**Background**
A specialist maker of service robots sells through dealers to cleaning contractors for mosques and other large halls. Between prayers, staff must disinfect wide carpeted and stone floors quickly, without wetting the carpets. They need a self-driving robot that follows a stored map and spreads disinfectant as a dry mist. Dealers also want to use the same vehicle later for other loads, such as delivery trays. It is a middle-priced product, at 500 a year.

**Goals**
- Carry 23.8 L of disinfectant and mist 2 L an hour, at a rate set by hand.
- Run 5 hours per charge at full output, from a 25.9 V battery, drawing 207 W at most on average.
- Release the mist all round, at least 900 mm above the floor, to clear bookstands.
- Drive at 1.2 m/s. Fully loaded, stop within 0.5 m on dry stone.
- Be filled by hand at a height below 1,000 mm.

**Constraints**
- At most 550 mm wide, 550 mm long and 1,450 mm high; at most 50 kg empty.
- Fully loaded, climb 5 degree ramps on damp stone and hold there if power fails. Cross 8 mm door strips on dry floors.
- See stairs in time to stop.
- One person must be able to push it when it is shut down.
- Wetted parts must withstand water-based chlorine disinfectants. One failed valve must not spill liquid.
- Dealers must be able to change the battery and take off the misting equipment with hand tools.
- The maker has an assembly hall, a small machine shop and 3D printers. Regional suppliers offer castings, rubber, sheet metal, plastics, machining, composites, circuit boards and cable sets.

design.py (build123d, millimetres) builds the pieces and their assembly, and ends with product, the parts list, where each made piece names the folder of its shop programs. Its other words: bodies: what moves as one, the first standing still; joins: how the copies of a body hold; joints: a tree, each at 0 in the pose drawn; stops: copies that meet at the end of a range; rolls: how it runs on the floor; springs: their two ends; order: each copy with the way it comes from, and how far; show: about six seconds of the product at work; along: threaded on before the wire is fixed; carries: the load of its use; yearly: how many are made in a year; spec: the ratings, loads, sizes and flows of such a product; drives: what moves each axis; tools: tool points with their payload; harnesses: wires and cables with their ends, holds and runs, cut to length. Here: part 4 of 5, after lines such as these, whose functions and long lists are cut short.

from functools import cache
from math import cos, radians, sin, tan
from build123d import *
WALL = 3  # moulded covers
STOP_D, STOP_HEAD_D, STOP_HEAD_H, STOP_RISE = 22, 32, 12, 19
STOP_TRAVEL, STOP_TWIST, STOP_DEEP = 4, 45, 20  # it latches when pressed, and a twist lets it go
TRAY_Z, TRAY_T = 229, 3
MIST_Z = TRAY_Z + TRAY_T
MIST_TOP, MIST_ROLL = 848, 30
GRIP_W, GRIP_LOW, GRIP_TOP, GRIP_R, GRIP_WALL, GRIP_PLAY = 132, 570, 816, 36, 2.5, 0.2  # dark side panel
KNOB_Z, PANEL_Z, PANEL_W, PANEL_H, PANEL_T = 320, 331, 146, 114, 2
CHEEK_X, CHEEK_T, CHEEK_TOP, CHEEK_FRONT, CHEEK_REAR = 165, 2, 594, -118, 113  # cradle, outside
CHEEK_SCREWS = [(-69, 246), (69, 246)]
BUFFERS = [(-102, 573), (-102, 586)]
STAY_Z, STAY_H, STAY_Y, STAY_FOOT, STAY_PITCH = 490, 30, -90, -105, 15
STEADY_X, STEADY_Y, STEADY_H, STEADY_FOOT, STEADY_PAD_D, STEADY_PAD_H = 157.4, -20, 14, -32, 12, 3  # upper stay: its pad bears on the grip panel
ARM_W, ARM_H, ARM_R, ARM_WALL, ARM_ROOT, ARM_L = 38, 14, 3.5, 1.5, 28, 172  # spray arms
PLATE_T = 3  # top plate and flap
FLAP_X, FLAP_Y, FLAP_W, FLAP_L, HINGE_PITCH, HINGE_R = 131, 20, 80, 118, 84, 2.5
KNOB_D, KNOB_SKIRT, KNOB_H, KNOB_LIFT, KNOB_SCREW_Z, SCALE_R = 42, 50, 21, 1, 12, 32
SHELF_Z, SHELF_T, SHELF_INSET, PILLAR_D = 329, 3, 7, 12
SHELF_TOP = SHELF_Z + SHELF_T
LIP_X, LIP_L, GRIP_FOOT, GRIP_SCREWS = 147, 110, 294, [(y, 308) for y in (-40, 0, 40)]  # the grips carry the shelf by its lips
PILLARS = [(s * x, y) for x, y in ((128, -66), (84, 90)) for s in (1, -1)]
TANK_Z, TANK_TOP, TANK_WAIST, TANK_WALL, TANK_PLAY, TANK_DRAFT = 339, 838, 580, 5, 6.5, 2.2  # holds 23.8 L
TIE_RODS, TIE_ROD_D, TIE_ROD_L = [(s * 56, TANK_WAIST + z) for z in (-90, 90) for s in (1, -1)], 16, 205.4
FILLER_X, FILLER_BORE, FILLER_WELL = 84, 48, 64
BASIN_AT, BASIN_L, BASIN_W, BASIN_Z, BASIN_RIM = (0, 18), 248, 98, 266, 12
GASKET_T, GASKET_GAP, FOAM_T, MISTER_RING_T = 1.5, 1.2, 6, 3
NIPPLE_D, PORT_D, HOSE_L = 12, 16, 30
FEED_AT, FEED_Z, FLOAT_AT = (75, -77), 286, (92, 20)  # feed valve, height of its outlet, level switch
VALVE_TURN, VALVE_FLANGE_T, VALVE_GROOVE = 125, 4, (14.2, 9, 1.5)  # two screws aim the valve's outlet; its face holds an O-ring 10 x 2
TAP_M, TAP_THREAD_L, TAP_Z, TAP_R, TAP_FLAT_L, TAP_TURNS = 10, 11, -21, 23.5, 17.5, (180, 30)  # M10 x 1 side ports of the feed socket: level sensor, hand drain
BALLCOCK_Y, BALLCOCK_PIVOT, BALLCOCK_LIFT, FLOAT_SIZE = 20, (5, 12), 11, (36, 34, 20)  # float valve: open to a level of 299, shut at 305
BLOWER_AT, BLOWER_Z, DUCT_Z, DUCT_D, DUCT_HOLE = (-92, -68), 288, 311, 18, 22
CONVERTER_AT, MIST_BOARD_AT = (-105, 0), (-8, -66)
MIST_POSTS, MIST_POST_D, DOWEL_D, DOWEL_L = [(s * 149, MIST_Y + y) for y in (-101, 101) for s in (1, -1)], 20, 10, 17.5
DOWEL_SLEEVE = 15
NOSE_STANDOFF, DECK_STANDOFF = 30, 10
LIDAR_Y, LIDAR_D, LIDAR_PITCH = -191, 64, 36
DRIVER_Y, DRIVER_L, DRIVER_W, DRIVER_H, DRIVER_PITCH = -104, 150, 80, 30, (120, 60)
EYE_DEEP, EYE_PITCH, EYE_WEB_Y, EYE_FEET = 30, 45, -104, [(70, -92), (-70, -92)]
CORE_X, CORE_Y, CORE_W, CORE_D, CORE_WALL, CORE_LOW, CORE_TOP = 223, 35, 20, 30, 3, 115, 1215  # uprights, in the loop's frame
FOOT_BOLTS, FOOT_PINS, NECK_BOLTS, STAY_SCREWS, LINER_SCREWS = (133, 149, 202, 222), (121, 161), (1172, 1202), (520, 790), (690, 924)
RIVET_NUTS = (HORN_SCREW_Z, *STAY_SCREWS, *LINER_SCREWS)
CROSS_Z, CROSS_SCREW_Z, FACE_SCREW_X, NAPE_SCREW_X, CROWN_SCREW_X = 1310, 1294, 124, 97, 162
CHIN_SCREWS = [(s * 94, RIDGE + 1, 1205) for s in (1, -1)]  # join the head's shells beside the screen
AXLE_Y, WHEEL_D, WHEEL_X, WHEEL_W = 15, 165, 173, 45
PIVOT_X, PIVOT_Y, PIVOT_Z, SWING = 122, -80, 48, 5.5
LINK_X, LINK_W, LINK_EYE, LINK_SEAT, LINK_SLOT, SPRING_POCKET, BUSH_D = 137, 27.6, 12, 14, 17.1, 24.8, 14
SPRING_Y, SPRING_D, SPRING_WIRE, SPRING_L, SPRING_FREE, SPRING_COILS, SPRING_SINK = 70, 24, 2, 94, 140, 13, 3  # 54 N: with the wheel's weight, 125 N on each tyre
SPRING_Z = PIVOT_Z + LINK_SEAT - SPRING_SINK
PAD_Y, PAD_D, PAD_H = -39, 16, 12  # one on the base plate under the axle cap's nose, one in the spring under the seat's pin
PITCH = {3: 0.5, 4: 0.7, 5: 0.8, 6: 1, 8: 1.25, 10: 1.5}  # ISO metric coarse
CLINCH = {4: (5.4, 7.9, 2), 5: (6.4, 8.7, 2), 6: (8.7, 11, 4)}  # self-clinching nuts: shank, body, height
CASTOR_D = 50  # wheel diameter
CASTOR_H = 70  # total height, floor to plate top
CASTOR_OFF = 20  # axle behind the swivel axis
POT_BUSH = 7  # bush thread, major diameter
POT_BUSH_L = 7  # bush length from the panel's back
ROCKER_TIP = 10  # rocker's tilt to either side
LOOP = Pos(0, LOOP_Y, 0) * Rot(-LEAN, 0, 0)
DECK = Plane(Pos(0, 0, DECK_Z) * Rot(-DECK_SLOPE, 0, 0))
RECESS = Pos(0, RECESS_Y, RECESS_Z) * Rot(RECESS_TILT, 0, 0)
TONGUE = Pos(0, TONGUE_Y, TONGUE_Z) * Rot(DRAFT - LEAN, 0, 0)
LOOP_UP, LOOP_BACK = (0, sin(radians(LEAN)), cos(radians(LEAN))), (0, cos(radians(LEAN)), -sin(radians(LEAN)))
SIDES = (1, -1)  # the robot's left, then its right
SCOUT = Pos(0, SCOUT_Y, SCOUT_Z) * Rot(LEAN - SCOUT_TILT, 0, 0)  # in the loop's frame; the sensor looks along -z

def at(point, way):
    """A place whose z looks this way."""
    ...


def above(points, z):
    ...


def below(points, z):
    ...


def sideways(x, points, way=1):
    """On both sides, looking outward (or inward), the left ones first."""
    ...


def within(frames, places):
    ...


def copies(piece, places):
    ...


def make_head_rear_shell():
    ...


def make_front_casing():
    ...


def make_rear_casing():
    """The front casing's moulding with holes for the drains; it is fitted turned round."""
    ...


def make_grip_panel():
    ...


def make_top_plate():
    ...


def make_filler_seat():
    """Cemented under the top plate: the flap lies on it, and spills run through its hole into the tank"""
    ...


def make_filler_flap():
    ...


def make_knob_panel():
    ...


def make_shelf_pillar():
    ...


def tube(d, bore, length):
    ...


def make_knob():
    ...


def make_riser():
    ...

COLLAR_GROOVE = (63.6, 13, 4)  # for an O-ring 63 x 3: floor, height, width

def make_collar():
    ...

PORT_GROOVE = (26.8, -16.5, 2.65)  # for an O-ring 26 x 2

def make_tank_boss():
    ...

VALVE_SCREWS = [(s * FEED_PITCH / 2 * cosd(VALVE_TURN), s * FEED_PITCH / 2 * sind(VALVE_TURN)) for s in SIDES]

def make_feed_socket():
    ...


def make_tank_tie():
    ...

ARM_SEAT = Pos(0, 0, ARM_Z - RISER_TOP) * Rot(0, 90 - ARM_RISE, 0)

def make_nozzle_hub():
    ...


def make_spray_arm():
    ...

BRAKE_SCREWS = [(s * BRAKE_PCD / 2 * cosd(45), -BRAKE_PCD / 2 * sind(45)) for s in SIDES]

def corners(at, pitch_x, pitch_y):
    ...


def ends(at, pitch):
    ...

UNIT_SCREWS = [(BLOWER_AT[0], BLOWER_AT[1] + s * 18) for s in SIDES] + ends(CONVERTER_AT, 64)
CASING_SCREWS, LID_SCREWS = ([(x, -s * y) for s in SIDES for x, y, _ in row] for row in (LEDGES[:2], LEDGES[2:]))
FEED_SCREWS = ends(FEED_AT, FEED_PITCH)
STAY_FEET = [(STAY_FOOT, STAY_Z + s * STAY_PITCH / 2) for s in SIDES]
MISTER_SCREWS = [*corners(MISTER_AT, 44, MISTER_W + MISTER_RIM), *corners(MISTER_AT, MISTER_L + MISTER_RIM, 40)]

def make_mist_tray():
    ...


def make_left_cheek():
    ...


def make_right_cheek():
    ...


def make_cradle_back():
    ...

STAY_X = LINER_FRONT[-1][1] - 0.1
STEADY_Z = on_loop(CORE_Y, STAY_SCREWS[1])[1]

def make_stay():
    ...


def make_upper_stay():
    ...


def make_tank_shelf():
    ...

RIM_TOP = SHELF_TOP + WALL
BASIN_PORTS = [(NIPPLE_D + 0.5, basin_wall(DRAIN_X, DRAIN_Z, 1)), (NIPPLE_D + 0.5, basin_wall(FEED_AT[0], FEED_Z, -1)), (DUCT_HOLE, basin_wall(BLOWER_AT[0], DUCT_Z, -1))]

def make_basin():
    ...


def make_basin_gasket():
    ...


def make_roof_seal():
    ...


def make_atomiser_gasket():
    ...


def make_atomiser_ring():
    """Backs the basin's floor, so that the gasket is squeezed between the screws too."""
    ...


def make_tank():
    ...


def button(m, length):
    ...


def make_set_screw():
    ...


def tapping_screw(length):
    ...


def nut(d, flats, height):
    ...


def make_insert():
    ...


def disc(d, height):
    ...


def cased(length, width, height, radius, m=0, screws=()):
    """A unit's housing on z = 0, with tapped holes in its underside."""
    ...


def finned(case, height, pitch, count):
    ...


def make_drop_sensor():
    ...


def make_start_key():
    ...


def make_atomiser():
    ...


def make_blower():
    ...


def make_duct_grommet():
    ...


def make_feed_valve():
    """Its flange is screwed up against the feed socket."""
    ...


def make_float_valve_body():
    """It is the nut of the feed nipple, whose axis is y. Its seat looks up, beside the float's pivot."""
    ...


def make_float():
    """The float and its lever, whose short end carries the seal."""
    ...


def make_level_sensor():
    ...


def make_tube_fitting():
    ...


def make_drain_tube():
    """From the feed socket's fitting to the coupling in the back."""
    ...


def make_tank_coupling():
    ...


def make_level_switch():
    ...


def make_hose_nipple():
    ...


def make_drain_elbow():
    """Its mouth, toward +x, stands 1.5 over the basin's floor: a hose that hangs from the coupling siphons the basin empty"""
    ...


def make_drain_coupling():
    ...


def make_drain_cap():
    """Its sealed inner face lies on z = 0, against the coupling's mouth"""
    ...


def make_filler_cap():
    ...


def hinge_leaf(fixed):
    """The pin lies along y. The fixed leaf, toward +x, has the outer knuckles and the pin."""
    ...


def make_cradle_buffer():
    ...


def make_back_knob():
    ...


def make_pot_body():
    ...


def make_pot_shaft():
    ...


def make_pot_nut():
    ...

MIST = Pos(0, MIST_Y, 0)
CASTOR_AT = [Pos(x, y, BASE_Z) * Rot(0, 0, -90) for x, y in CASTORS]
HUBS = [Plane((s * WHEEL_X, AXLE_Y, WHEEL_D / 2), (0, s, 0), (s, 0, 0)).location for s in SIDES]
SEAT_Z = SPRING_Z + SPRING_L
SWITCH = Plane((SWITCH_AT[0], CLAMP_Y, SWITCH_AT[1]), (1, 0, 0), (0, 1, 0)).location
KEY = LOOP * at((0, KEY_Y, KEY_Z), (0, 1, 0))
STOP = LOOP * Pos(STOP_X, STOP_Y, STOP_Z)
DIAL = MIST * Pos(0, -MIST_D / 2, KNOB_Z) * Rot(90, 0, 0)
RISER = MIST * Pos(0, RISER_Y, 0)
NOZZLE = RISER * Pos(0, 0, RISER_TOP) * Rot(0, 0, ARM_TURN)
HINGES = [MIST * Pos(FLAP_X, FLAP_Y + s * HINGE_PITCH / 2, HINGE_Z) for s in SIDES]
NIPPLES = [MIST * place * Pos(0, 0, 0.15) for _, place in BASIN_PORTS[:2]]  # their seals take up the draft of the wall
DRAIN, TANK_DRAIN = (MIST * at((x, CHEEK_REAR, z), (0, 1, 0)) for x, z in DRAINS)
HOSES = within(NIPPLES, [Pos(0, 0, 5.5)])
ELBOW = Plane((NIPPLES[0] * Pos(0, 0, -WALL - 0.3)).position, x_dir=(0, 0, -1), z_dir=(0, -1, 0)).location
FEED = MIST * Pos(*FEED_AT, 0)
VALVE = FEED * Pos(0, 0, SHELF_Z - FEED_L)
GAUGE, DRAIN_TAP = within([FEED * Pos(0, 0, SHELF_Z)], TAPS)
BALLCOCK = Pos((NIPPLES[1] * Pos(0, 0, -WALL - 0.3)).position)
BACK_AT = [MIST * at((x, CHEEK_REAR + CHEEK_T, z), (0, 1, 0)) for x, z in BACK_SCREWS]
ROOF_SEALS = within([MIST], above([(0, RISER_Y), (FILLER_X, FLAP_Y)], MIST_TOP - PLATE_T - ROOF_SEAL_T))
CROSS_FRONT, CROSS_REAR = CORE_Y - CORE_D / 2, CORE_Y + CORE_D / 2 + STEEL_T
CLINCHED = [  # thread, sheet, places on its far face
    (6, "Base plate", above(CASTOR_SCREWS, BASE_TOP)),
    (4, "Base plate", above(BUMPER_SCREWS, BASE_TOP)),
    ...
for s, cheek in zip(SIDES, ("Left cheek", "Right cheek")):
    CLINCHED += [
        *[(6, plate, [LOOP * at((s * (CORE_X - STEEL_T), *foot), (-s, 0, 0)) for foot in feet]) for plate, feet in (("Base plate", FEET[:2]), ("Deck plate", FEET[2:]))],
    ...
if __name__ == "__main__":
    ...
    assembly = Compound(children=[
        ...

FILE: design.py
        LOOP * SCOUT * make_drop_sensor(),  # Drop sensor-1
        *copies(tapping_screw(13), [LOOP * at((s * FACE_SCREW_X, CROSS_FRONT, CROSS_SCREW_Z), (0, 1, 0)) for s in SIDES]),  # Head front screw
        LOOP * make_head_rear_shell(),  # Head rear shell-1
        *copies(button(4, 8), [LOOP * at((s * NAPE_SCREW_X, CROSS_REAR + WALL, CROSS_SCREW_Z), (0, 1, 0)) for s in SIDES]),  # Head rear screw
        *copies(tapping_screw(13), [LOOP * at((x, y + WALL, z), (0, 1, 0)) for x, y, z in CHIN_SCREWS]),  # Chin screw
        KEY * make_start_key(),  # Start key-1
        KEY * Pos(0, 0, -WALL - 3) * nut(19, 22, 3),  # Start key nut-1
        MIST * make_mist_tray(),  # Mist tray-1
        *copies(tube(14, 10.5, DOWEL_SLEEVE), above(MIST_POSTS, MIST_Z)),  # Dowel sleeve
        *copies(tube(15, 5.3, 1.2), above(MIST_POSTS, MIST_Z + DOWEL_SLEEVE)),  # Dowel washer
        *copies(button(5, 10), above(MIST_POSTS, MIST_Z + DOWEL_SLEEVE + 1.2)),  # Dowel screw
        *copies(make_shelf_pillar(), within([MIST], above(PILLARS, MIST_Z))),  # Shelf pillar
        *copies(button(5, 10), within([MIST], below(PILLARS, TRAY_Z))),  # Pillar screw
        MIST * make_tank_shelf(),  # Tank shelf-1
        *copies(disc(5, 12), within([MIST], below(PILLARS, SHELF_TOP))),  # Shelf stud
        *copies(disc(PAD_D, TANK_Z - SHELF_TOP), within([MIST], above(PILLARS[:2], SHELF_TOP))),  # Tank pad
        MIST * Pos(0, 0, RIM_TOP) * make_basin_gasket(),  # Basin gasket-1
        MIST * make_basin(),  # Basin-1
        MIST * Pos(0, 0, BASIN_Z - GASKET_T) * make_atomiser_gasket(),  # Atomiser gasket-1
        MIST * Pos(0, 0, BASIN_Z - GASKET_GAP) * make_atomiser(),  # Atomiser-1
        MIST * Pos(0, 0, BASIN_Z + WALL) * make_atomiser_ring(),  # Atomiser ring-1
        *copies(button(4, 12), within([MIST], above(MISTER_SCREWS, BASIN_Z + WALL + MISTER_RING_T))),  # Atomiser screw
        MIST * Pos(*FLOAT_AT, BASIN_Z) * make_level_switch(),  # Level switch-1
        *copies(make_hose_nipple(), NIPPLES),  # Hose nipple
        BALLCOCK * make_float_valve_body(),  # Float valve body-1
        BALLCOCK * make_float(),  # Float valve float-1
        ELBOW * make_drain_elbow(),  # Drain elbow-1
        *copies(tube(12, 8, HOSE_L), HOSES),  # Hose
        *copies(tube(13, 11.6, 5), within(HOSES, [Pos(0, 0, 2), Pos(0, 0, HOSE_L - 7)])),  # Hose clip
        DRAIN * make_drain_coupling(),  # Drain coupling-1
        TANK_DRAIN * make_tank_coupling(),  # Tank coupling-1
        TANK_DRAIN * Pos(0, 0, CHEEK_T) * nut(PORT_D, 20, 5),  # Tank coupling nut-1
        *copies(nut(PORT_D, 22, 7), [MIST * Pos(*FLOAT_AT, BASIN_Z + WALL + 1.5), DRAIN * Pos(0, 0, CHEEK_T)]),  # Bulkhead nut
        *copies(make_drain_cap(), within([DRAIN, TANK_DRAIN], [Pos(0, 0, 18)])),  # Drain cap
        MIST * Pos(*BLOWER_AT, MIST_Z) * Rot(0, 0, 90) * make_blower(),  # Blower-1

        MIST * BASIN_PORTS[2][1] * make_duct_grommet(),  # Duct grommet-1
        MIST * Pos(*CONVERTER_AT, MIST_Z) * finned(cased(84, 42, 30, 3, 4, ends((0, 0), 64)), 30, 7, 11),  # Converter-1
        *copies(button(4, 8), within([MIST], below(UNIT_SCREWS, TRAY_Z))),  # Dry bay screw
        MIST * make_tank(),  # Tank-1
        *copies(make_tank_tie(), [MIST * at((x, -TIE_ROD_L / 2, z), (0, 1, 0)) for x, z in TIE_RODS]),  # Tank tie
        FEED * Pos(0, 0, TANK_Z) * make_tank_boss(),  # Tank boss-1
        FEED * Pos(0, 0, TANK_Z + PORT_GROOVE[1] + PORT_GROOVE[2] / 2) * Torus(14, 1),  # Boss O-ring-1
        FEED * Pos(0, 0, SHELF_Z) * make_feed_socket(),  # Feed socket-1
        *copies(button(4, 10), within([MIST], above(FEED_SCREWS, SHELF_TOP))),  # Feed socket screw
        VALVE * make_feed_valve(),  # Feed valve-1
        VALVE * Pos(0, 0, -VALVE_GROOVE[2] / 2) * Torus(6, 1),  # Valve O-ring-1
        *copies(button(4, 10), within([VALVE], below(VALVE_SCREWS, -VALVE_FLANGE_T))),  # Valve screw
        GAUGE * make_level_sensor(),  # Level sensor-1
        DRAIN_TAP * make_tube_fitting(),  # Tube fitting-1
        MIST * Pos(0, 0, SHELF_Z + TAP_Z) * make_drain_tube(),  # Drain tube-1
        MIST * Pos(FILLER_X, FLAP_Y, TANK_TOP) * make_filler_cap(),  # Filler cap-1
        *copies(make_roof_seal(), ROOF_SEALS),  # Roof seal
        RISER * Pos(0, 0, MIST_TOP) * make_collar(),  # Collar-1
        RISER * Pos(0, 0, MIST_TOP + COLLAR_GROOVE[1] + COLLAR_GROOVE[2] / 2) * Torus(33, 1.5),  # Collar O-ring-1
        MIST * make_front_casing(),  # Front casing-1
        MIST * Rot(0, 0, 180) * make_rear_casing(),  # Rear casing-1
        *copies(make_insert(), within([MIST], below(CASING_SCREWS, MIST_Z) + above(LID_SCREWS, MIST_TOP))),  # Casing insert
        *copies(button(3, 8), within([MIST], below(CASING_SCREWS, TRAY_Z))),  # Casing screw
        *copies(button(3, 8), within([MIST], above(LID_SCREWS, MIST_TOP + PLATE_T))),  # Top plate screw
        *copies(make_grip_panel(), [MIST, MIST * Rot(0, 0, 180)]),  # Grip panel
        *copies(button(4, 8), within([MIST], sideways(LIP_X + GRIP_WALL, GRIP_SCREWS))),  # Grip screw
        DIAL * make_knob_panel(),  # Knob panel-1
        DIAL * make_pot_body(),  # Potentiometer body-1
        DIAL * make_pot_shaft(),  # Potentiometer shaft-1
        DIAL * make_pot_nut(),  # Potentiometer nut-1
        DIAL * Pos(0, 0, PANEL_T + KNOB_LIFT) * make_knob(),  # Knob-1
        DIAL * at((0, 17.5, PANEL_T + KNOB_LIFT + KNOB_SCREW_Z), (0, 1, 0)) * make_set_screw(),  # Knob set screw-1
        MIST * Pos(0, 0, MIST_TOP) * make_top_plate(),  # Top plate-1
        MIST * Pos(0, 0, MIST_TOP - PLATE_T) * make_filler_seat(),  # Filler seat-1
        MIST * Pos(FLAP_X - FLAP_W / 2, FLAP_Y, MIST_TOP) * make_filler_flap(),  # Filler flap-1
        *copies(hinge_leaf(True), HINGES),  # Hinge fixed leaf
        *copies(hinge_leaf(False), HINGES),  # Hinge moving leaf
        RISER * Pos(0, 0, MIST_TOP + PLATE_T) * make_riser(),  # Riser-1
        NOZZLE * make_nozzle_hub(),  # Nozzle hub-1
        *copies(make_spray_arm(), [NOZZLE * Rot(0, 0, a) * ARM_SEAT * Pos(0, 0, ARM_ROOT) for a in range(0, 360, 90)]),  # Spray arm
        MIST * make_left_cheek(),  # Left cheek-1
        MIST * make_right_cheek(),  # Right cheek-1
        *copies(button(4, 8), within([MIST], sideways(CHEEK_X, CHEEK_SCREWS))),  # Cheek screw
        *copies(make_cradle_buffer(), within([MIST], sideways(CHEEK_X - CHEEK_T, BUFFERS, -1))),  # Cradle buffer
        *copies(button(4, 8), within([MIST], sideways(CHEEK_X, BUFFERS))),  # Buffer screw
        MIST * make_cradle_back(),  # Cradle back-1
        *copies(make_back_knob(), BACK_AT[:2]),  # Back knob
        *copies(button(4, 6), BACK_AT[2:]),  # Back screw
        *copies(make_stay(), [MIST * Pos(0, 0, STAY_Z) * Rot(0, 90 - 90 * s, 0) for s in SIDES]),  # Stay
        *copies(button(4, 6), within([MIST], sideways(CHEEK_X + 2, STAY_FEET))),  # Stay inner screw
        *copies(make_upper_stay(), [MIST * Pos(0, 0, STEADY_Z) * Rot(0, 90 - 90 * s, 0) for s in SIDES]),  # Upper stay
        *copies(disc(STEADY_PAD_D, STEADY_PAD_H), within([MIST], sideways(STEADY_X, [(STEADY_FOOT, STEADY_Z)], -1))),  # Stay pad
        *copies(button(4, 20), within([LOOP], sideways(STAY_X - 2, [(CORE_Y, z) for z in STAY_SCREWS], -1))),  # Stay outer screw
    ])


# ======== The product

WHITE, DARK, BLACK = "#ececf0 plastic", "#3f4047 plastic", "#111114 plastic"
DARK_PAINT, ALU, SHEET_ALU = "#3f4047 paint", "aluminium 6061-T6", "aluminium 5052-H32"
MADE = [
    ("ABS", WHITE, ["Left side cover", "Right side cover", "Upright trim", "Crown", "Front casing", "Rear casing"]),
    ("ABS", DARK, ["Front cover", "Saddle cover", "Bumper", "Deck cover", "Left liner", "Right liner", "Head front shell", "Head rear shell"]),
    ("ABS", "#26272c plastic", ["Grip panel"]),
    ("ABS V0", DARK, ["Rear cover", "Battery hatch"]),
    ("acrylic", BLACK, ["Camera window", "Crown window", "Knob panel"]),
    ("acrylic", DARK, ["Top plate", "Filler seat", "Filler flap"]),
    ("acrylic", "#e4f4ff plastic", ["Light guide"]),
    ("PVC", WHITE, ["Overflow pipe", "Feed socket", "Collar", "Riser", "Nozzle hub", "Spray arm"]),
    ("HDPE", "#e8e6dc plastic", ["Tank", "Tank boss", "Tank tie"]),
    ("PP", "#d5d8da plastic", ["Basin"]),
    ("foam", "black rubber", ["Basin gasket", "Roof seal"]),  # soft EPDM sealing foam, 4 kPa when squeezed by a third
    ("rubber FKM", "black rubber", ["Atomiser gasket"]),
    ("stainless steel 316", "stainless steel", ["Atomiser ring"]),
    ("rubber NR", "black rubber", ["Tyre"]),
    ("structural steel S355", "black paint", ["Base plate"]),  # the cold-forming grade S355MC, of 150 HB at most for the clinch nuts
    ("mild steel S235", "black paint", ["Deck plate"]),
    ("mild steel S235", "zinc steel", ["Crosspiece", "Rotor ring", "Axle cap"]),
    ("steel DC01", "black paint", ["Battery sleeve", "Battery clamp", "Camera bracket", "Left mudguard", "Right mudguard"]),
    ("steel DC01", DARK_PAINT, ["Stay", "Upper stay"]),
    ("steel C45", "blackened steel", ["Axle"]),
    ("free-cutting steel 11SMnPb30", "zinc steel", ["Spring seat"]),
    ("spring steel", "blackened steel", ["Suspension spring"]),
    (ALU, "aluminium", ["Hub cover", "Inner hub cover", "Suspension arm", "Pivot block", "Frame post", "Shelf pillar", "Knob"]),
    (ALU, "black anodised aluminium", ["Mist post"]),
    ("aluminium 6063-T6", "aluminium", ["Upright"]),
    (SHEET_ALU, DARK_PAINT, ["Mist tray", "Left cheek", "Right cheek", "Cradle back"]),
    (SHEET_ALU, "anodised aluminium", ["Tank shelf"]),
    ("FR4", "green", ["Power board", "Controller board", "Mist board"]),
]
# Screws that clamp metal on metal go in with medium thread lock. Those that touch ABS or acrylic have a nylon patch instead.
STANDARD = {
    "STANDOFF M3x12": ["Board standoff"],
    "STUD M5x12": ["Shelf stud"],
    **{f"CLINCH M{m}": [f"Clinch nut M{m}"] for m in CLINCH},
    "INSERT M3x5": ["Casing insert"],
    "ISO7380 M3x6": ["Loudspeaker screw", "Floor sensor screw", "Board screw", "Depth camera screw"],
    "ISO7380 M3x8": ["Lidar screw", "Upward camera screw", "Casing screw", "Top plate screw"],
    "ISO7380 M4x6": ["Back screw", "Stay inner screw", "Tail screw", "Mudguard screw"],
    "ISO7380 M4x8": [
        "Sleeve screw", "Battery clamp screw", "Bracket screw", "Driver screw", "Connector screw", "Skirt screw", "Deck screw", "Hatch screw", "Head rear screw",
        "Grip screw", "Dry bay screw", "Cheek screw", "Buffer screw"],
    "ISO7380 M4x10": ["Hub screw", "Feed socket screw", "Valve screw"],
    "ISO7380 M4x12": ["Atomiser screw"],  # 0.9 N m squeezes the gasket by a fifth
    "ISO7380 M4x20": ["Stay outer screw"],
    "ISO7380 M5x8": ["Crosspiece screw"],
    "ISO7380 M5x10": ["Dowel screw", "Pillar screw"],
    "ISO7380 M6x10": ["Castor screw"],
    "ISO7380 M6x12": ["Frame screw"],
    "ISO7380 M6x30": ["Upright screw"],
    "ISO4762 M4x35": ["Brake screw"],
    "ISO4762 M6x20": ["Axle screw"],
    "ISO10642 M4x16": ["Liner screw", "Front cover screw"],
    "ISO4026 M4x16": ["Knob set screw"],
    "ISO4035 M8": ["Preload nut"],
    "ISO2338 5x10": ["Upright pin"],
    "TAPPING 3.5x13": ["Side cover screw", "Rear cover screw", "Tongue screw", "Crown screw", "Head front screw", "Chin screw"],
    "BEARING 6003": ["Wheel bearing inner ring", "Wheel bearing outer ring"],  # sealed on both sides
    "ORING 63x3": ["Collar O-ring"],
    "ORING 26x2": ["Boss O-ring"],
    "ORING 10x2": ["Valve O-ring"],
}


def thread(male, d, z0, z1, places=((0, 0),), pitch=None):
    return [{"male": male, "d": d, "pitch": pitch or PITCH[d], "from": [x, y, z0], "to": [x, y, z1]} for x, y in places]


def unit(name, material, finish, grams, threads=()):
    return {"bought": name, "material": material, "finish": finish, "grams": grams, **({"threads": threads} if threads else {})}


CASTOR = "swivel castor, top plate 60 x 50, 50 x 20 rubber, 40 kg"
MOTOR = "frameless outer-rotor hub motor 115 x 22, 27 slots, 30 poles, 24 V, 5 N m, Hall sensors and thermistor"
ENCODER = "magnetic ring encoder, 4096 lines, 5 V"
BRAKE = "flat spring-applied brake 80 x 21, 4 N m, released by 24 V 10 W, disc for a 26 square"
ESTOP = "emergency stop switch for a 22 mm hole, fluted mushroom 32, latching, twist to release, 2 NC, 24 V 2 A"
POT = "rotary potentiometer 16 mm, 10k linear, D shaft 20, M7"
ROCKER = "round rocker switch, hole 23, on-off-on, 16 A 250 V"
CHARGING = "round charging socket 16 mm, rear mounted, 2 recessed contacts, 48 V 10 A"
PIEZO_KEY = "piezo key 19 mm, flat, momentary, 24 V 0.2 A"
FLAP_HINGE = "acrylic hinge 20 x 24, for cementing"
FLOAT_VALVE = "miniature float valve, M12 x 1 female, seat 4, FKM seal"
TANK_COUPLING = "quick coupling with shut-off valve and M14 x 1 mouth, panel mounting M16, push-in for 8 mm tube, with FKM seals"
UNITS = {
    "Castor plate": unit(CASTOR, "zinc steel", "zinc steel", 86),
    "Castor fork": unit(CASTOR, "zinc steel", "zinc steel", 93),
    "Castor wheel": unit(CASTOR, "rubber", "grey", 33),
    "Hub motor stator": unit(MOTOR, "electrical steel and copper", "copper", 1050),
    "Hub motor rotor magnets": unit(MOTOR, "NdFeB", "nickel", 190),
    "Encoder sensor": unit(ENCODER, "FR4", "green", 9),
    "Encoder ring": unit(ENCODER, "bonded ferrite", "black", 17),
    "Brake body": unit(BRAKE, "steel and copper", "zinc steel", 480, thread(False, 4, 0, 9, BRAKE_SCREWS)),
    "Brake disc": unit(BRAKE, "friction lining", "dark grey plastic", 25),
    "Hub plug": unit("rubber hole plug 29", "rubber", "black rubber", 1.4),
    "Pivot bush": unit("flanged plain bush 12 x 14 x 9, flange 20, plastic", "filled pa6 with solid lubricant", "dark grey plastic", 0.77),
    "Pivot screw": unit("shoulder screw 12 x 40, M10, ISO 7379, 12.9", "alloy steel 12.9", "blackened steel", 58, thread(True, 10, -3, -16)),
    "Axle grommet": unit("push-in rubber grommet for an 8 mm hole", "rubber", "black rubber", 0.3),
    "Upright spacer": unit("spacer sleeve 10 x 6.4 x 17", "zinc steel", "zinc steel", 6),
    "Rivet nut": unit("blind rivet nut M4, countersunk head, sheet 1.5-3.5, steel", "zinc steel", "zinc steel", 1.3, thread(False, 4, -4.2, -10)) | {"set": True},
    "Stop pad": unit("self-adhesive rubber buffer 16 x 12", "rubber", "black rubber", 2.8),
    "Stay pad": unit("self-adhesive rubber buffer 12 x 3", "rubber", "black rubber", 0.4),
    "Tank pad": unit("self-adhesive rubber buffer 16 x 7", "rubber", "black rubber", 1.7),
    "Long standoff": unit("hexagon standoff M4 x 30, male-female, 7 across flats, brass", "brass", "brass", 10.5, thread(True, 4, 0, -6) + thread(False, 4, NOSE_STANDOFF, NOSE_STANDOFF - 7)),
    "Short standoff": unit("hexagon standoff M4 x 10, male-female, 7 across flats, brass", "brass", "brass", 3.4, thread(True, 4, 0, -6) + thread(False, 4, DECK_STANDOFF, DECK_STANDOFF - 7)),
    "Battery": unit("lithium-ion battery pack 25.9 V 45 Ah, 7S13P, with protection board, 25 A fuse and thermistor", "ABS", "#1d3f7a plastic", 6600),
    "Main switch body": unit(ROCKER, "pa6", "black plastic", 6),
    "Main switch rocker": unit(ROCKER, "pc", "black plastic", 2.5),
    "Charge socket": unit(CHARGING, "zinc alloy, nickel plated", "nickel", 11, thread(True, 16, 0, 11, pitch=1)),
    "Charge socket nut": unit(CHARGING, "brass, nickel plated", "nickel", 2.5, thread(False, 16, 0, 3, pitch=1)),
    "Charge cap": unit("sealing cap for a 16 mm charging socket", "rubber", "black rubber", 2),
    "Wheel driver": unit(
        "dual servo driver for hub motors, 24 V, 2 x 15 A, CAN, with brake outputs, a 24 V input that forces them on, and enable, quick-stop and limit inputs",
        "aluminium", "black paint", 420, thread(False, 4, 0, 8, corners((0, 0), *DRIVER_PITCH))),
    "Lidar": unit("2D lidar scanner, 16 m, USB, 5 V 2.5 W", "PC", "black plastic", 190, thread(False, 3, 0, 6, corners((0, 0), LIDAR_PITCH, LIDAR_PITCH))),
    "Floor sensor": unit("infrared distance sensor with switching output, set to 110 mm, 5 V 0.1 W", "PC", "black plastic", 4),
    "Drop sensor": unit("time-of-flight distance sensor, 4 x 4 zones over 20 degrees, 4 m, 30 Hz, serial, 12 V 0.4 W", "PC", "black plastic", 3),
    "Loudspeaker": unit("boxed loudspeaker 54 x 24 x 18, 4 ohm, 3 W", "ABS", "black plastic", 30),
    "Computer": unit("single-board computer, Pico-ITX, 12 V 15 W, with an aluminium heat spreader underneath", "FR4", "#1f4a33 plastic", 190),
    "Gap pad": unit("thermal gap pad 80 x 56 x 1.25, 3 W/mK, tacky", "silicone", "grey", 16),
    "Depth camera": unit("stereo depth camera 90 x 25 x 25, USB, 5 V 2 W", "aluminium", "aluminium", 72, thread(False, 3, 0, 6, ends((0, 0), EYE_PITCH))),
    "Upward camera": unit("infrared marker camera, USB, 5 V 1.5 W", "aluminium", "black paint", 35, thread(False, 3, 0, 6, ends((0, 0), 22))),
    "Trim tape": unit("double-sided acrylic foam tape 25 x 1", "foam", "grey", 15),
    "Touch screen": unit("7 inch touch display with cover glass, USB-C, 5 V 4 W", "glass", "#0d0d10 plastic", 330),
    "LED strip": unit("LED strip 140 x 5, ice blue, 12 V 1.2 W, self-adhesive", "polyimide", "#cfeaff plastic", 3),
    "Start key": unit(PIEZO_KEY, "aluminium", "aluminium", 14, thread(True, 19, 0, -14, pitch=1)),
    "Start key nut": unit(PIEZO_KEY, "brass, nickel plated", "nickel", 3, thread(False, 19, 0, 3, pitch=1)),
    "Emergency stop body": unit(ESTOP, "pa6", "white plastic", 14, thread(True, STOP_D, 0, -12, pitch=1)),
    "Emergency stop button": unit(ESTOP, "pa6", "#8c1c1c plastic", 9),
    "Emergency stop nut": unit(ESTOP, "brass, nickel plated", "nickel", 4, thread(False, STOP_D, 0, 3, pitch=1)),
    "Deck socket": unit("sealed drawer connector, socket, 2 x 15 A and 2 signal contacts", "PBT", "black plastic", 45),
    "Mist plug": unit("sealed drawer connector, hooded plug with floating contacts, 2 x 15 A and 2 signal contacts", "PBT", "black plastic", 25),
    "Dowel sleeve": unit("spacer sleeve 14 x 10.5 x 15", "stainless steel", "stainless steel", 8),
    "Dowel washer": unit("large washer M5, ISO 7093", "stainless steel", "stainless steel", 1.5),
    "Atomiser": unit("ultrasonic atomiser, six 20 mm discs at 1.7 MHz, with driver and heat sink, 34 V 125 W, 2 L/h", "stainless steel 316", "stainless steel", 700, thread(False, 4, 0, -6, MISTER_SCREWS)),
    "Blower": unit("radial blower 66 x 30 with inlet filter, brushless, 24 V 6 W", "PBT", "black plastic", 110, thread(False, 4, 0, 8, ends((0, 0), 36))),
    "Duct grommet": unit("push-in EPDM grommet for a 22 mm hole, bore 17.4, wall 3", "rubber EPDM", "black rubber", 2),
    "Converter": unit("potted step-up converter 24 V to 34 V, 5 A", "aluminium", "aluminium", 210, thread(False, 4, 0, 8, ends((0, 0), 64))),
    "Level switch": unit("reed float switch M16 with seal, two contacts 8 apart, 24 V 0.1 A", "PP", "white plastic", 10, thread(True, PORT_D, 0, 16, pitch=1.5)),
    "Feed valve": unit("solenoid valve, normally closed, direct acting, seat 3, FKM, strainer, flange with O-ring groove to 8 mm hose, 24 V 4 W", "PP", "white plastic", 85),
    "Float valve body": unit(FLOAT_VALVE, "PP", "white plastic", 3, [{"male": False, "d": NIPPLE_D, "pitch": 1, "from": [0, 0, 0], "to": [0, 8.5, 0]}]),
    "Float valve float": unit(FLOAT_VALVE, "PP", "white plastic", 5),
    "Level sensor": unit("hydrostatic level sensor 0 to 10 kPa, ceramic cell, M10 x 1 with FKM seal, 3.3 V 0.02 W", "PP", "black plastic", 12, thread(True, TAP_M, 0, -9, pitch=1)),
    "Tube fitting": unit("push-in fitting M10 x 1 for 8 mm tube, with FKM seals", "PP", "white plastic", 3, thread(True, TAP_M, 0, -9, pitch=1)),
    "Drain tube": unit("PE hose 8 x 6", "LDPE", "white plastic", 4) | {"flexible": True},
    "Tank coupling": unit(TANK_COUPLING, "PP", DARK, 7, thread(True, PORT_D, 0, 9, pitch=1.5) + thread(True, PORT_D - 2, 9, 18, pitch=1)),
    "Tank coupling nut": unit(TANK_COUPLING, "PP", DARK, 0.7, thread(False, PORT_D, 0, 5, pitch=1.5)),
    "Hose nipple": unit("hose nipple M12 x 1 for 8 mm hose, with seal", "PP", "white plastic", 2, thread(True, NIPPLE_D, 0, -10, pitch=1)),
    "Drain elbow": unit("elbow M12 x 1 female to 6 mm bore", "PP", "white plastic", 2, thread(False, NIPPLE_D, 0, 8.5, pitch=1)),
    "Bulkhead nut": unit("bulkhead nut M16 x 1.5", "PP", "white plastic", 1.4, thread(False, PORT_D, 0, 7, pitch=1.5)),
    "Hose": unit("silicone hose 12 x 8", "silicone", "white rubber", 3),
    "Hose clip": unit("spring band hose clip 12", "stainless steel", "stainless steel", 1),
    "Drain coupling": unit(
        "quick coupling with shut-off valve and M14 x 1 mouth, panel mounting M16, for 8 mm hose", "PP", "white plastic", 7,
        thread(True, PORT_D, 0, 9, pitch=1.5) + thread(True, PORT_D - 2, 9, 18, pitch=1)),
    "Drain cap": unit("screw cap M14 x 1 with FKM seal", "PP", DARK, 2, thread(False, PORT_D - 2, -8, 0, pitch=1)),
    "Filler cap": unit("vented push-in plug for a 48 mm hole, with grip", "rubber EPDM", "black rubber", 10),
    "Potentiometer body": unit(POT, "zinc steel", "zinc steel", 6.5, thread(True, POT_BUSH, 1, POT_BUSH_L, pitch=0.75)),
    "Potentiometer shaft": unit(POT, "aluminium", "aluminium", 1.6),
    "Potentiometer nut": unit(POT, "nickel brass", "nickel", 0.8, thread(False, POT_BUSH, 2, 4.5, pitch=0.75)),
    "Hinge fixed leaf": unit(FLAP_HINGE, "acrylic", BLACK, 0.9),
    "Hinge moving leaf": unit(FLAP_HINGE, "acrylic", BLACK, 0.8),
    "Tie mount": unit("self-adhesive mount for cable ties, 19 square", "PA6", "white plastic", 0.8),
    "Cradle buffer": unit("rubber buffer 12 x 20, tapped M4", "rubber", "black rubber", 4, thread(False, 4, 0, 8)),
    "Back knob": unit("knurled knob 28 with stainless stud M4 x 6", "pa6", "black plastic", 9, thread(True, 4, 0, -6)),
    "Deck plug": unit("rubber sealing plug for a 10 mm hole, wall 3", "rubber EPDM", "black rubber", 0.8),
}
PIECES = {name: {"folder": name.lower().replace(" ", "_"), "material": material, "finish": finish} for material, finish, names in MADE for name in names}
PIECES |= {name: {"bought": size} for size, names in STANDARD.items() for name in names} | UNITS
for wet in ("Atomiser", "Feed socket", "Valve", "Mudguard", "Grip", "Pillar", "Dry bay", "Board", "Connector", "Casing", "Dowel", "Cheek", "Buffer", "Back", "Stay inner", "Stay outer"):
    PIECES[f"{wet} screw"] |= {"material": "stainless steel 316", "finish": "stainless steel"}
PIECES["Top plate screw"] |= {"material": "stainless steel 316", "finish": "blackened steel"}
for seal in ("Collar O-ring", "Boss O-ring", "Valve O-ring"):
    PIECES[seal] |= {"material": "rubber FKM"}


def n(piece, first, last=None):
    """The copies first to last of a piece."""
    return [f"{piece}-{k}" for k in range(first, (last or first) + 1)]


def nth(piece, k, each=1):
    """The k-th set of so many copies."""
    return n(piece, each * (k - 1) + 1, each * k)


def put(names, way=None, travel=40):
    return {"put": [names] if isinstance(names, str) else names, **({"from": list(way), "travel": travel} if way else {})}


def group(name, *steps):
    return {"group": name, "steps": list(steps)}


def spot(frame, *point):
    return [round(v, 2) for v in (frame * Pos(*point)).position]


def heading(frame, *way):
    return [round(v, 4) for v in (frame * Pos(*way)).position - frame.position]


TOP, UNDER, FRONT, BACK = (0, 0, 1), (0, 0, -1), (0, -1, 0), (0, 1, 0)
LOOP_DOWN, LOOP_FRONT = heading(LOOP, 0, 0, -1), heading(LOOP, 0, -1, 0)
HANDS = [(1, "left", 1), (2, "right", -1)]  # copy, name, side
TIES_ON = [("Battery sleeve-1", 1, 6), ("Deck plate-1", 7, 11), ("Base plate-1", 12, 12), ("Deck plate-1", 13, 13), ("Mist tray-1", 14, 15), ("Base plate-1", 16, 16), ("Deck plate-1", 17, 18)]
NUT_ROWS, counted = [], dict.fromkeys(CLINCH, 0)
for m, sheet, places in CLINCHED:
    NUT_ROWS += [(sheet, n(f"Clinch nut M{m}", counted[m] + 1, counted[m] + len(places)), heading(places[0], *TOP))]
    counted[m] += len(places)


def with_nuts(sheet):
    """A sheet piece, and then the nuts that are pressed into it."""
    return [put(f"{sheet}-1"), *[put(nuts, way, 5) for name, nuts, way in NUT_ROWS if name == sheet]]


BODIES, JOINTS, STOPS, COILS = {"chassis": ["Base plate-1"]}, [], [], []
JOINS = [
    *[[c, plate, "press"] for plate, a, b in (("Base plate-1", 1, 8), ("Deck plate-1", 9, 12), ("Mist tray-1", 13, 16)) for c in n("Board standoff", a, b)],
    *[[c, "Tank shelf-1", "press"] for c in n("Shelf stud", 1, 4)],
    *[[c, f"{sheet}-1", "press"] for sheet, nuts, _ in NUT_ROWS for c in nuts],
    *[[f"Casing insert-{k}", f"{half} casing-1", "press"] for k, half in enumerate(["Front", "Front", "Rear", "Rear"] * 2, 1)],  # knurled and melted in
    *[[c, "Base plate-1", "press"] for c in n("Upright pin", 1, 4)],
    ["Tank boss-1", "Tank-1", "weld"],  # by spinning
    *[[c, "Tank-1", "weld"] for c in n("Tank tie", 1, 4)],  # with hot air at both ends: they keep the big faces from bulging
    *[[c, plate, "glue"] for plate, a, b in TIES_ON for c in n("Tie mount", a, b)],
    ["Main switch body-1", "Battery clamp-1", "snap"],
    ["Touch screen-1", "Head front shell-1", "glue"],  # adhesive tape
    ["Crown window-1", "Crown-1", "glue"],
    ["Drop sensor-1", "Head front shell-1", "glue"],
    ["Gap pad-1", "Deck plate-1", "glue"],  # by its own tack
    *[[c, "Deck cover-1", "press"] for c in n("Deck plug", 1, 2)],  # soft rubber, pushed in by hand
    *[[c, "Drain tube-1", "press"] for c in ("Tube fitting-1", "Tank coupling-1")],  # pushed in by hand and held by their collets
    ["Charge cap-1", "Charge socket-1", "press"],  # soft rubber, pushed in by hand
    ["Overflow pipe-1", "Deck cover-1", "glue"],
    ["Basin-1", "Tank shelf-1", "rests"],
    ["Duct grommet-1", "Basin-1", "press"],  # soft rubber, pushed in by hand
    *[[c, "Tank shelf-1", "glue"] for c in n("Tank pad", 1, 2)],
    *[["Tank-1", c, "rests"] for c in ("Basin-1", *n("Tank pad", 1, 2))],
    ["Roof seal-1", "Collar-1", "glue"],
    ["Roof seal-2", "Filler seat-1", "glue"],
    *[[c, "Top plate-1", "glue"] for c in ("Collar-1", "Filler seat-1")],
    ["Collar O-ring-1", "Collar-1", "press"],  # stretched into its groove
    ["Riser-1", "Collar O-ring-1", "press"],  # pushed on and pulled off by hand
    ["Nozzle hub-1", "Riser-1", "glue"],
    *[[c, "Nozzle hub-1", "glue"] for c in n("Spray arm", 1, 4)],
    *[[f"Hose-{k}", f"Hose nipple-{k}", "press"] for k in (1, 2)],  # pushed on by hand and held by a clip
    ["Drain coupling-1", "Hose-1", "press"],  # pushed in by hand and held by a clip
    *[[c, f"Hose-{k}", "clamp"] for k in (1, 2) for c in nth("Hose clip", k, 2)],
    ["Knob panel-1", "Front casing-1", "glue"],
]
for k, hand, s in HANDS:
    arm, wheel = f"{hand} suspension", f"{hand} wheel"
    inner, outer = nth("Wheel bearing inner ring", k, 2), nth("Wheel bearing outer ring", k, 2)
    carried = ("Suspension arm", "Axle cap", "Axle", "Axle grommet", "Hub motor stator", "Encoder sensor", "Brake body")
    turning = ("Rotor ring", "Hub motor rotor magnets", "Tyre", "Encoder ring", "Hub plug", "Hub cover", "Inner hub cover", "Brake disc")
    BODIES[arm] = [f"{p}-{k}" for p in carried] + nth("Pivot bush", k, 2) + nth("Axle screw", k, 4) + nth("Brake screw", k, 2) + n("Stop pad", k + 2) + inner
    BODIES[wheel] = [f"{p}-{k}" for p in turning] + nth("Hub screw", k, 12) + outer
    JOINTS += [
        {"name": arm, "type": "hinge", "on": "chassis", "moves": arm, "at": [s * LINK_X, PIVOT_Y, PIVOT_Z], "axis": [1, 0, 0], "range": [-SWING, SWING]},
        {"name": wheel, "type": "hinge", "on": arm, "moves": wheel, "at": spot(HUBS[k - 1], 0, 0, WHEEL_W / 2), "axis": [1, 0, 0]},
    ]
    STOPS += [{"joint": arm, "at": a, "between": [f"{piece}-{k}", f"Stop pad-{pad}"]} for a, piece, pad in ((-SWING, "Axle cap", k), (SWING, "Spring seat", k + 2))]
    COILS += [{"copy": f"Suspension spring-{k}", "from": [arm, [s * LINK_X, SPRING_Y, SPRING_Z]], "to": ["chassis", [s * LINK_X, SPRING_Y, SEAT_Z]]}]
    JOINS += [
        [f"Hub motor stator-{k}", f"Axle-{k}", "press"],
        *[[c, cover, "press"] for c, cover in zip(outer, (f"Inner hub cover-{k}", f"Hub cover-{k}"))],
        *[[c, f"Suspension arm-{k}", "press"] for c in nth("Pivot bush", k, 2)],
        *[[c, f"Upright-{k}", "stake"] for c in nth("Rivet nut", k, len(RIVET_NUTS))],
        [f"Axle grommet-{k}", f"Axle-{k}", "press"],  # soft rubber, pushed in by hand
        [f"Hub plug-{k}", f"Hub cover-{k}", "press"],  # soft rubber, pushed in by hand
        [f"Encoder sensor-{k}", f"Hub motor stator-{k}", "glue"],
        [f"Encoder ring-{k}", f"Inner hub cover-{k}", "glue"],
        [f"Hub motor rotor magnets-{k}", f"Rotor ring-{k}", "glue"],
        [f"Tyre-{k}", f"Rotor ring-{k}", "glue"],
        [f"Stop pad-{k}", "Base plate-1", "glue"],
        [f"Stop pad-{k + 2}", f"Suspension arm-{k}", "glue"],
        [f"Light guide-{k}", f"{hand.title()} side cover-1", "glue"],
        [f"LED strip-{k}", f"Light guide-{k}", "glue"],
        [f"Camera window-{k}", "Front cover-1", "glue"],
        [f"Trim tape-{k}", f"Upright-{k}", "glue"],
        [f"Upright trim-{k}", f"Trim tape-{k}", "glue"],
        [f"Stay pad-{k}", f"Upper stay-{k}", "glue"],
        [f"Hinge fixed leaf-{k}", "Top plate-1", "glue"],
        [f"Hinge moving leaf-{k}", "Filler flap-1", "glue"],
    ]
for k, place in enumerate(CASTOR_AT, 1):
    fork, roller = f"castor {k} swivel", f"castor {k} wheel"
    BODIES |= {fork: n("Castor fork", k), roller: n("Castor wheel", k)}
    JOINTS += [
        {"name": fork, "type": "hinge", "on": "chassis", "moves": fork, "at": spot(place, 0, 0, 0), "axis": TOP},
        {"name": roller, "type": "hinge", "on": fork, "moves": roller, "at": spot(place, -CASTOR_OFF, 0, CASTOR_D / 2 - CASTOR_H), "axis": [1, 0, 0]},
    ]
BODIES |= {
    "knob": ["Potentiometer shaft-1", "Knob-1", "Knob set screw-1"],
    "flap": ["Filler flap-1", *n("Hinge moving leaf", 1, 2)],
    "cap": ["Filler cap-1"],
    "stop button": ["Emergency stop button-1"],
    "main switch": ["Main switch rocker-1"],
    "float": ["Float valve float-1"],
}
JOINTS += [
    {"name": "knob", "type": "hinge", "on": "chassis", "moves": "knob", "at": spot(DIAL, 0, 0, 0), "axis": BACK, "range": [-150, 150]},
    {"name": "flap", "type": "hinge", "on": "chassis", "moves": "flap", "at": spot(HINGES[0], 0, 0, 0), "axis": BACK, "range": [0, 180], "holds_by": "hand"},
    {"name": "cap", "type": "slide", "on": "chassis", "moves": "cap", "at": spot(MIST, FILLER_X, FLAP_Y, TANK_TOP), "axis": TOP, "range": [0, 12], "comes_out": True, "after": {"flap": 180},
     "holds_by": ["Filler cap-1", "Tank-1"]},
    {"name": "stop button", "type": "turn-slide", "on": "chassis", "moves": "stop button", "at": spot(STOP, 0, 0, STOP_RISE), "axis": LOOP_DOWN,
     "range": {"slide": [0, STOP_TRAVEL], "turn": [0, STOP_TWIST]}},
    {"name": "float", "type": "hinge", "on": "chassis", "moves": "float", "at": spot(BALLCOCK, BALLCOCK_PIVOT[0], BALLCOCK_Y, BALLCOCK_PIVOT[1]), "axis": FRONT, "range": [0, BALLCOCK_LIFT]},
    {"name": "main switch", "type": "hinge", "on": "chassis", "moves": "main switch", "at": spot(SWITCH, 0, 0, 0), "axis": [-1, 0, 0], "range": [0, 2 * ROCKER_TIP]},
]
STOPS += [{"joint": "flap", "at": 0, "between": ["Filler flap-1", "Filler seat-1"]}, {"joint": "flap", "at": 180, "between": ["Hinge moving leaf-1", "Hinge fixed leaf-1"]}]


def drive_steps(k, hand, s):
    out, inward = (s, 0, 0), (-s, 0, 0)
    bearings = [[f"Wheel bearing {ring} ring-{j}" for ring in ("inner", "outer")] for j in (2 * k - 1, 2 * k)]
    return [
        group(f"{hand} inner cover", put(n("Inner hub cover", k)), put(bearings[0], out), put(n("Encoder ring", k), out)),
        group(f"{hand} outer cover", put(n("Hub cover", k)), put(bearings[1], inward), put(n("Hub plug", k), out)),
        group(
            f"{hand} rotor", put(n("Rotor ring", k)), put(n("Hub motor rotor magnets", k), out), put(n("Tyre", k), out, 50),
            put(f"@{hand} inner cover", inward), put(nth("Hub screw", 2 * k - 1, 6), inward)),
        group(  # the axle is in the inner bearing before the stator comes between the magnets
            f"{hand} hub motor", put(n("Axle", k)), put(n("Hub motor stator", k), out), put(n("Encoder sensor", k), inward, 80), put(f"@{hand} rotor", inward, 110),
            put(f"@{hand} outer cover", out), put(nth("Hub screw", 2 * k, 6), out), put([f"Brake body-{k}", f"Brake disc-{k}"], inward, 60), put(n("Axle grommet", k), inward)),
        group(
            f"{hand} arm", put(n("Suspension arm", k)), put(n("Pivot bush", 2 * k - 1), (1, 0, 0)), put(n("Pivot bush", 2 * k), (-1, 0, 0)),
            put(n("Stop pad", k + 2), TOP), put(n("Pivot block", k), inward), put(n("Pivot screw", k), out, 60)),
        put(f"@{hand} arm", UNDER, 60), put(nth("Frame screw", k, 2), TOP),
        put(f"@{hand} hub motor", TOP, 180), put(n("Axle cap", k), TOP), put(nth("Axle screw", k, 4), TOP), put(nth("Brake screw", k, 2), inward),
        put(f"{hand.title()} mudguard-1", TOP, 120), put(nth("Mudguard screw", k, 2), TOP),
    ]


def side_steps(k, hand, s):
    out, inward = (s, 0, 0), (-s, 0, 0)
    return [
        group(f"{hand} side", put(f"{hand.title()} side cover-1"), put(n("Light guide", k), out), put(n("LED strip", k), inward)),
        put(f"@{hand} side", out, 120),
        put(nth("Side cover screw", k, 3), inward, 16),
    ]


ORDER = [
    *with_nuts("Base plate"),
    put(n("Board standoff", 1, 8), UNDER), *[put(nth("Upright pin", k, 2), (s, 0, 0)) for k, _, s in HANDS],
    *[put([f"Castor {part}-{k}" for part in ("plate", "fork", "wheel")], UNDER) for k in range(1, 5)],
    put(n("Castor screw", 1, 16), UNDER, 12),
    put(n("Stop pad", 1, 2), TOP),
    put(n("Frame post", 1, 4), TOP, 120), put(n("Frame screw", 5, 8), UNDER),
    *[step for hand in HANDS for step in drive_steps(*hand)],
    put("Battery sleeve-1", TOP, 120), put(n("Sleeve screw", 1, 6), TOP),
    put(["Tie mount-12", "Tie mount-16"], TOP, 120), *[{"put": nth("Tie mount", k, 3), "path": [[s * 10, 0, 0], [0, 0, 120]]} for k, _, s in HANDS],
    put("Wheel driver-1", TOP, 120), put(n("Driver screw", 1, 4), UNDER),
    put("Lidar-1", TOP), put(n("Lidar screw", 1, 4), UNDER),
    put("Loudspeaker-1", TOP), put(n("Loudspeaker screw", 1, 2), TOP),
    put(n("Floor sensor", 1, 4), TOP), put(n("Floor sensor screw", 1, 8), TOP),
    put(["Power board-1", "Controller board-1"], TOP, 120), put(n("Board screw", 1, 8), TOP),
    put(n("Suspension spring", 1, 2), TOP, 100),
    group("cameras", put("Camera bracket-1"), put(n("Depth camera", 1, 2), heading(RECESS, *TOP)), put(n("Depth camera screw", 1, 4), heading(RECESS, *UNDER))),
    group(
        "deck", *with_nuts("Deck plate"), put(n("Board standoff", 9, 12), UNDER), put(n("Mist post", 1, 4), TOP), put(n("Frame screw", 9, 12), UNDER),
        put(n("Preload nut", 1, 2), UNDER), put(n("Spring seat", 1, 2), UNDER), put(n("Preload nut", 3, 4), TOP),
        put(n("Long standoff", 1, 4) + n("Short standoff", 1, 4), TOP), put("Deck socket-1", TOP), put(n("Connector screw", 1, 2), TOP),
        put(n("Tie mount", 7, 10), TOP), put(["Tie mount-11", "Tie mount-13", *n("Tie mount", 17, 18)], UNDER),
        put("@cameras", TOP, 80), put(n("Bracket screw", 1, 2), TOP), put("Gap pad-1", TOP), put("Computer-1", TOP, 80), put(n("Board screw", 9, 12), TOP)),
    put("@deck", TOP, 100), put(n("Frame screw", 13, 16), TOP),
    *[step for k, hand, s in HANDS for step in (
        group(f"{hand} upright", put(n("Upright", k)), put(nth("Rivet nut", k, len(RIVET_NUTS)), (-s, 0, 0))), put(f"@{hand} upright", (s, 0, 0)),
        put(nth("Upright spacer", k, 4), (s, 0, 0)), put(nth("Upright screw", k, 4), (s, 0, 0)))],
    *[step for hand in HANDS for step in side_steps(*hand)],
    put("Rear cover-1", BACK, 120), put(n("Tail screw", 1, 2), UNDER, 50), put(n("Rear cover screw", 1, 2), TOP),
    {"put": ["Saddle cover-1"], "path": [heading(LOOP, 0, 0, 200), heading(LOOP, 0, 150, 0)]}, put(n("Deck screw", 1, 4), TOP),
    put("Battery-1", BACK, 320),
    group("clamp", *with_nuts("Battery clamp"), put(["Main switch body-1", "Main switch rocker-1"], BACK), put("Charge socket-1", FRONT, 20), put("Charge socket nut-1", BACK)),
    put("@clamp", BACK, 70), put(n("Battery clamp screw", 1, 2), TOP),
    put("Deck cover-1", TOP, 110), put(n("Deck screw", 5, 8), TOP), put(n("Deck plug", 1, 2), tuple(DECK.z_dir)), put("Overflow pipe-1", TOP, 200),
    put("Battery hatch-1", BACK), put(n("Hatch screw", 1, 2), BACK), put("Charge cap-1", BACK),
    group("crosspiece", *with_nuts("Crosspiece"), put("Upward camera-1", LOOP_UP), put(n("Upward camera screw", 1, 2), LOOP_DOWN)),
    put("@crosspiece", LOOP_UP, 80),
    *[put(nth("Crosspiece screw", k, 2), (s, 0, 0)) for k, _, s in HANDS],
    group(
        "crown", put("Crown-1"), put("Crown window-1", LOOP_UP),
        put(["Emergency stop body-1", "Emergency stop button-1"], LOOP_UP), put("Emergency stop nut-1", LOOP_DOWN)),
    put("@crown", LOOP_UP, 200), put(n("Crown screw", 1, 2), LOOP_DOWN),
    group("face", put("Head front shell-1"), put("Drop sensor-1", LOOP_BACK), put("Touch screen-1", LOOP_FRONT)),
    put("@face", LOOP_FRONT, 60), put(n("Head front screw", 1, 2), LOOP_BACK),
    group("nape", put("Head rear shell-1"), put("Start key-1", LOOP_BACK), put("Start key nut-1", LOOP_FRONT, 80)),
    put("@nape", LOOP_BACK, 110), put(n("Head rear screw", 1, 2) + n("Chin screw", 1, 2), LOOP_BACK, 70),
    *[step for k, hand, s in HANDS for step in (
        put(f"{hand.title()} liner-1", (-s, 0, 0)), put(nth("Liner screw", k, 2), (-s, 0, 0)), put(n("Trim tape", k), (s, 0, 0)), put(n("Upright trim", k), (s, 0, 0)))],
    group(
        "basin", put("Basin-1"), put("Atomiser gasket-1", UNDER), put("Atomiser-1", UNDER), put("Atomiser ring-1", TOP, 80), put(n("Atomiser screw", 1, 8), TOP, 80),
        put("Basin gasket-1", TOP)),
    group(
        "feed", put("Feed valve-1"), put("Valve O-ring-1", TOP), put("Feed socket-1", TOP), put(n("Valve screw", 1, 2), UNDER),
        put("Level sensor-1", heading(GAUGE, *TOP)), put("Tube fitting-1", heading(DRAIN_TAP, *TOP))),
    group("tank", put("Tank-1"), put(n("Tank tie", 1, 4), FRONT, 220), put("Tank boss-1", UNDER), put("Boss O-ring-1", UNDER, 15), put("Filler cap-1", TOP)),
    group("lid", put("Top plate-1"), put(["Filler seat-1", "Collar-1"], UNDER), put(n("Roof seal", 1, 2), UNDER), put("Collar O-ring-1", TOP, 20)),
    group(
        "dial", put("Knob panel-1"), put(["Potentiometer body-1", "Potentiometer shaft-1"], BACK), put("Potentiometer nut-1", FRONT),
        put("Knob-1", FRONT), put("Knob set screw-1", TOP)),

    group("casing front", put("Front casing-1"), put(n("Casing insert", 1, 2), UNDER), put(n("Casing insert", 5, 6), TOP), put("@dial", FRONT)),
    group("casing rear", put("Rear casing-1"), put(n("Casing insert", 3, 4), UNDER), put(n("Casing insert", 7, 8), TOP)),
    group(
        "dry bay", *with_nuts("Mist tray"), put(n("Board standoff", 13, 16), UNDER), put("Mist plug-1", TOP), put(n("Connector screw", 3, 4), TOP),
        put(n("Tie mount", 14, 15), TOP), put("Converter-1", TOP), put(n("Dry bay screw", 3, 4), UNDER), put("Mist board-1", TOP), put(n("Board screw", 13, 16), TOP)),
    group(
        "mist unit", *with_nuts("Tank shelf"), put(n("Shelf stud", 1, 4), TOP), put(n("Tank pad", 1, 2), TOP), put("@basin", TOP, 110), put("Duct grommet-1", FRONT, 15),
        *[step for k, out, inward, inside in ((1, BACK, FRONT, ["Drain elbow-1"]), (2, FRONT, BACK, ["Float valve body-1", "Float valve float-1"])) for step in (
            put(n("Hose nipple", k), out), {"put": inside, "path": [[8 * v for v in inward], [0, 0, 70]]}, put(n("Hose", k), out), put(nth("Hose clip", k, 2), out))],
        put("Level switch-1", UNDER), put("Bulkhead nut-1", TOP, 80), put("Drain coupling-1", BACK), put("@feed", FRONT), put(n("Feed socket screw", 1, 2), TOP),
        put("Drain tube-1", UNDER), put("Tank coupling-1", BACK), put(n("Shelf pillar", 1, 4), UNDER, 120),
        put("Blower-1", FRONT, 90), put("@dry bay", UNDER, 60), put(n("Pillar screw", 1, 4) + n("Dry bay screw", 1, 2), UNDER), put("@tank", TOP),
        *[step for k, _, s in HANDS for step in (put(n("Grip panel", k), (s, 0, 0)), put(nth("Grip screw", k, 3), (s, 0, 0)))],
        *[{"put": [f"@casing {half}"], "path": [[0, s * 42, 0], [0, 0, 20], [0, s * 180, 0]]} for half, s in (("front", -1), ("rear", 1))], put(n("Casing screw", 1, 4), UNDER),
        put("@lid", TOP), put(n("Top plate screw", 1, 4), TOP),
        put("Filler flap-1", TOP), *[put([f"Hinge {leaf} leaf-{k}" for leaf in ("fixed", "moving")], TOP) for k in (1, 2)]),
    {"put": ["@mist unit"], "path": [[0, 0, 24], [0, 400, 0]]},
    put(n("Dowel sleeve", 1, 4), TOP), put(n("Dowel washer", 1, 4), TOP), put(n("Dowel screw", 1, 4), TOP),
    *[step for k, hand, s in HANDS for step in (
        group(f"{hand} cheek", *with_nuts(f"{hand.title()} cheek"), put(nth("Cradle buffer", k, 2), (-s, 0, 0)), put(nth("Buffer screw", k, 2), (s, 0, 0))),
        {"put": [f"@{hand} cheek"], "path": [[0, 0, 40], [s * 30, 0, 0], [0, -400, 0]]},
        put(nth("Cheek screw", k, 2), (s, 0, 0), 12), put(n("Stay", k), FRONT, 100),
        group(f"{hand} upper stay", put(n("Upper stay", k)), put(n("Stay pad", k), (-s, 0, 0))), put(f"@{hand} upper stay", FRONT, 100),
        put(nth("Stay inner screw", k, 2), (s, 0, 0), 12), put(nth("Stay outer screw", k, 2), (-s, 0, 0), 24))],
    put("Cradle back-1", BACK), put(n("Back screw", 1, 4) + n("Back knob", 1, 2), BACK), put(["Bulkhead nut-2", "Tank coupling nut-1"], BACK),
    put(n("Drain cap", 1, 2), BACK),
    group(
        "nozzle", put("Nozzle hub-1"), put("Riser-1", UNDER),
        *[put(n("Spray arm", k + 1), heading(NOZZLE * Rot(0, 0, 90 * k) * ARM_SEAT, *TOP)) for k in range(4)]),
    {"put": ["@nozzle"], "path": [[0, 0, 30], [0, -400, 0]]},
    group("nose", put("Front cover-1"), put(n("Camera window", 1, 2), TOP)),
    put("@nose", LOOP_FRONT, 170), *[put(n("Front cover screw", k), (-s, 0, 0), 20) for k, _, s in HANDS],
    put(n("Tongue screw", 1, 2), heading(TONGUE, *UNDER), 170), put("Bumper-1", FRONT, 120), put(n("Skirt screw", 1, 4), UNDER, 50),
]

# ======== Wiring
# Rails: battery 25.9 V with its 25 A fuse, power board. From there 20 A through relay K1 to the wheel driver (17 A at the drives' peak),
# 10 A through relay K2 to the deck socket, and 3 A through the main switch to the 12 V 5 A rail, which carries 3 A: computer, and through 1 A
# controller board, drop sensor, lights and relay coils. The blade fuses stand behind the hatch's right wing.
# The charger feeds the battery through an ideal diode and 10 A, so that its socket is dead. The converter gives the atomiser 34 V 4 A.
# Hub motors, their Hall sensors, thermistors, encoders and brakes: wheel driver, by the motor leads. The brakes close when it has no supply.
# The main switch's third position leaves all else dead and opens both brakes through the driver's forcing input, so that the robot can be pushed.
# It shuts down with a tenth of the charge left, which holds them open for 5 hours.
# Floor sensors, two ahead and two behind: limit inputs of the wheel driver. Drop sensor and start key: controller board.
# Wheel driver and mist board: CAN from the controller board, which has a serial line to the computer.
# Lidar, depth cameras, upward camera and screen: USB of the computer, which also drives the loudspeaker.
# Stop button: one contact opens the wheel driver's quick-stop input, and the controller board reads it. The drives stay enabled and brake at
# 1.7 m/s2: 0.71 s and 0.43 m from full speed. The other feeds the coils of K2, which drops at once, and K1, which drops after 0.9 s.
# The controller board also reads the drive rail and the charger, and does not enable the drives with K1 stuck or the charger plugged in.
# It keeps to 0.5 m/s2 when it starts, 0.3 m/s in reverse, and 0.3 m/s while it sprays or is near stairs on its map.
# Blower, converter, feed valve, knob, level switch and level sensor: mist board. The switch's lower contact cuts the converter's supply by itself.
# The sensor gives the tank's litres on the screen, and the loudspeaker warns at 23 L while it is filled, at 1 L, and of a loss with the valve shut.
POWER, CONTROL, MISTER = "Power board-1", "Controller board-1", "Mist board-1"
LEFT, RIGHT = (1, 0, 0), (-1, 0, 0)
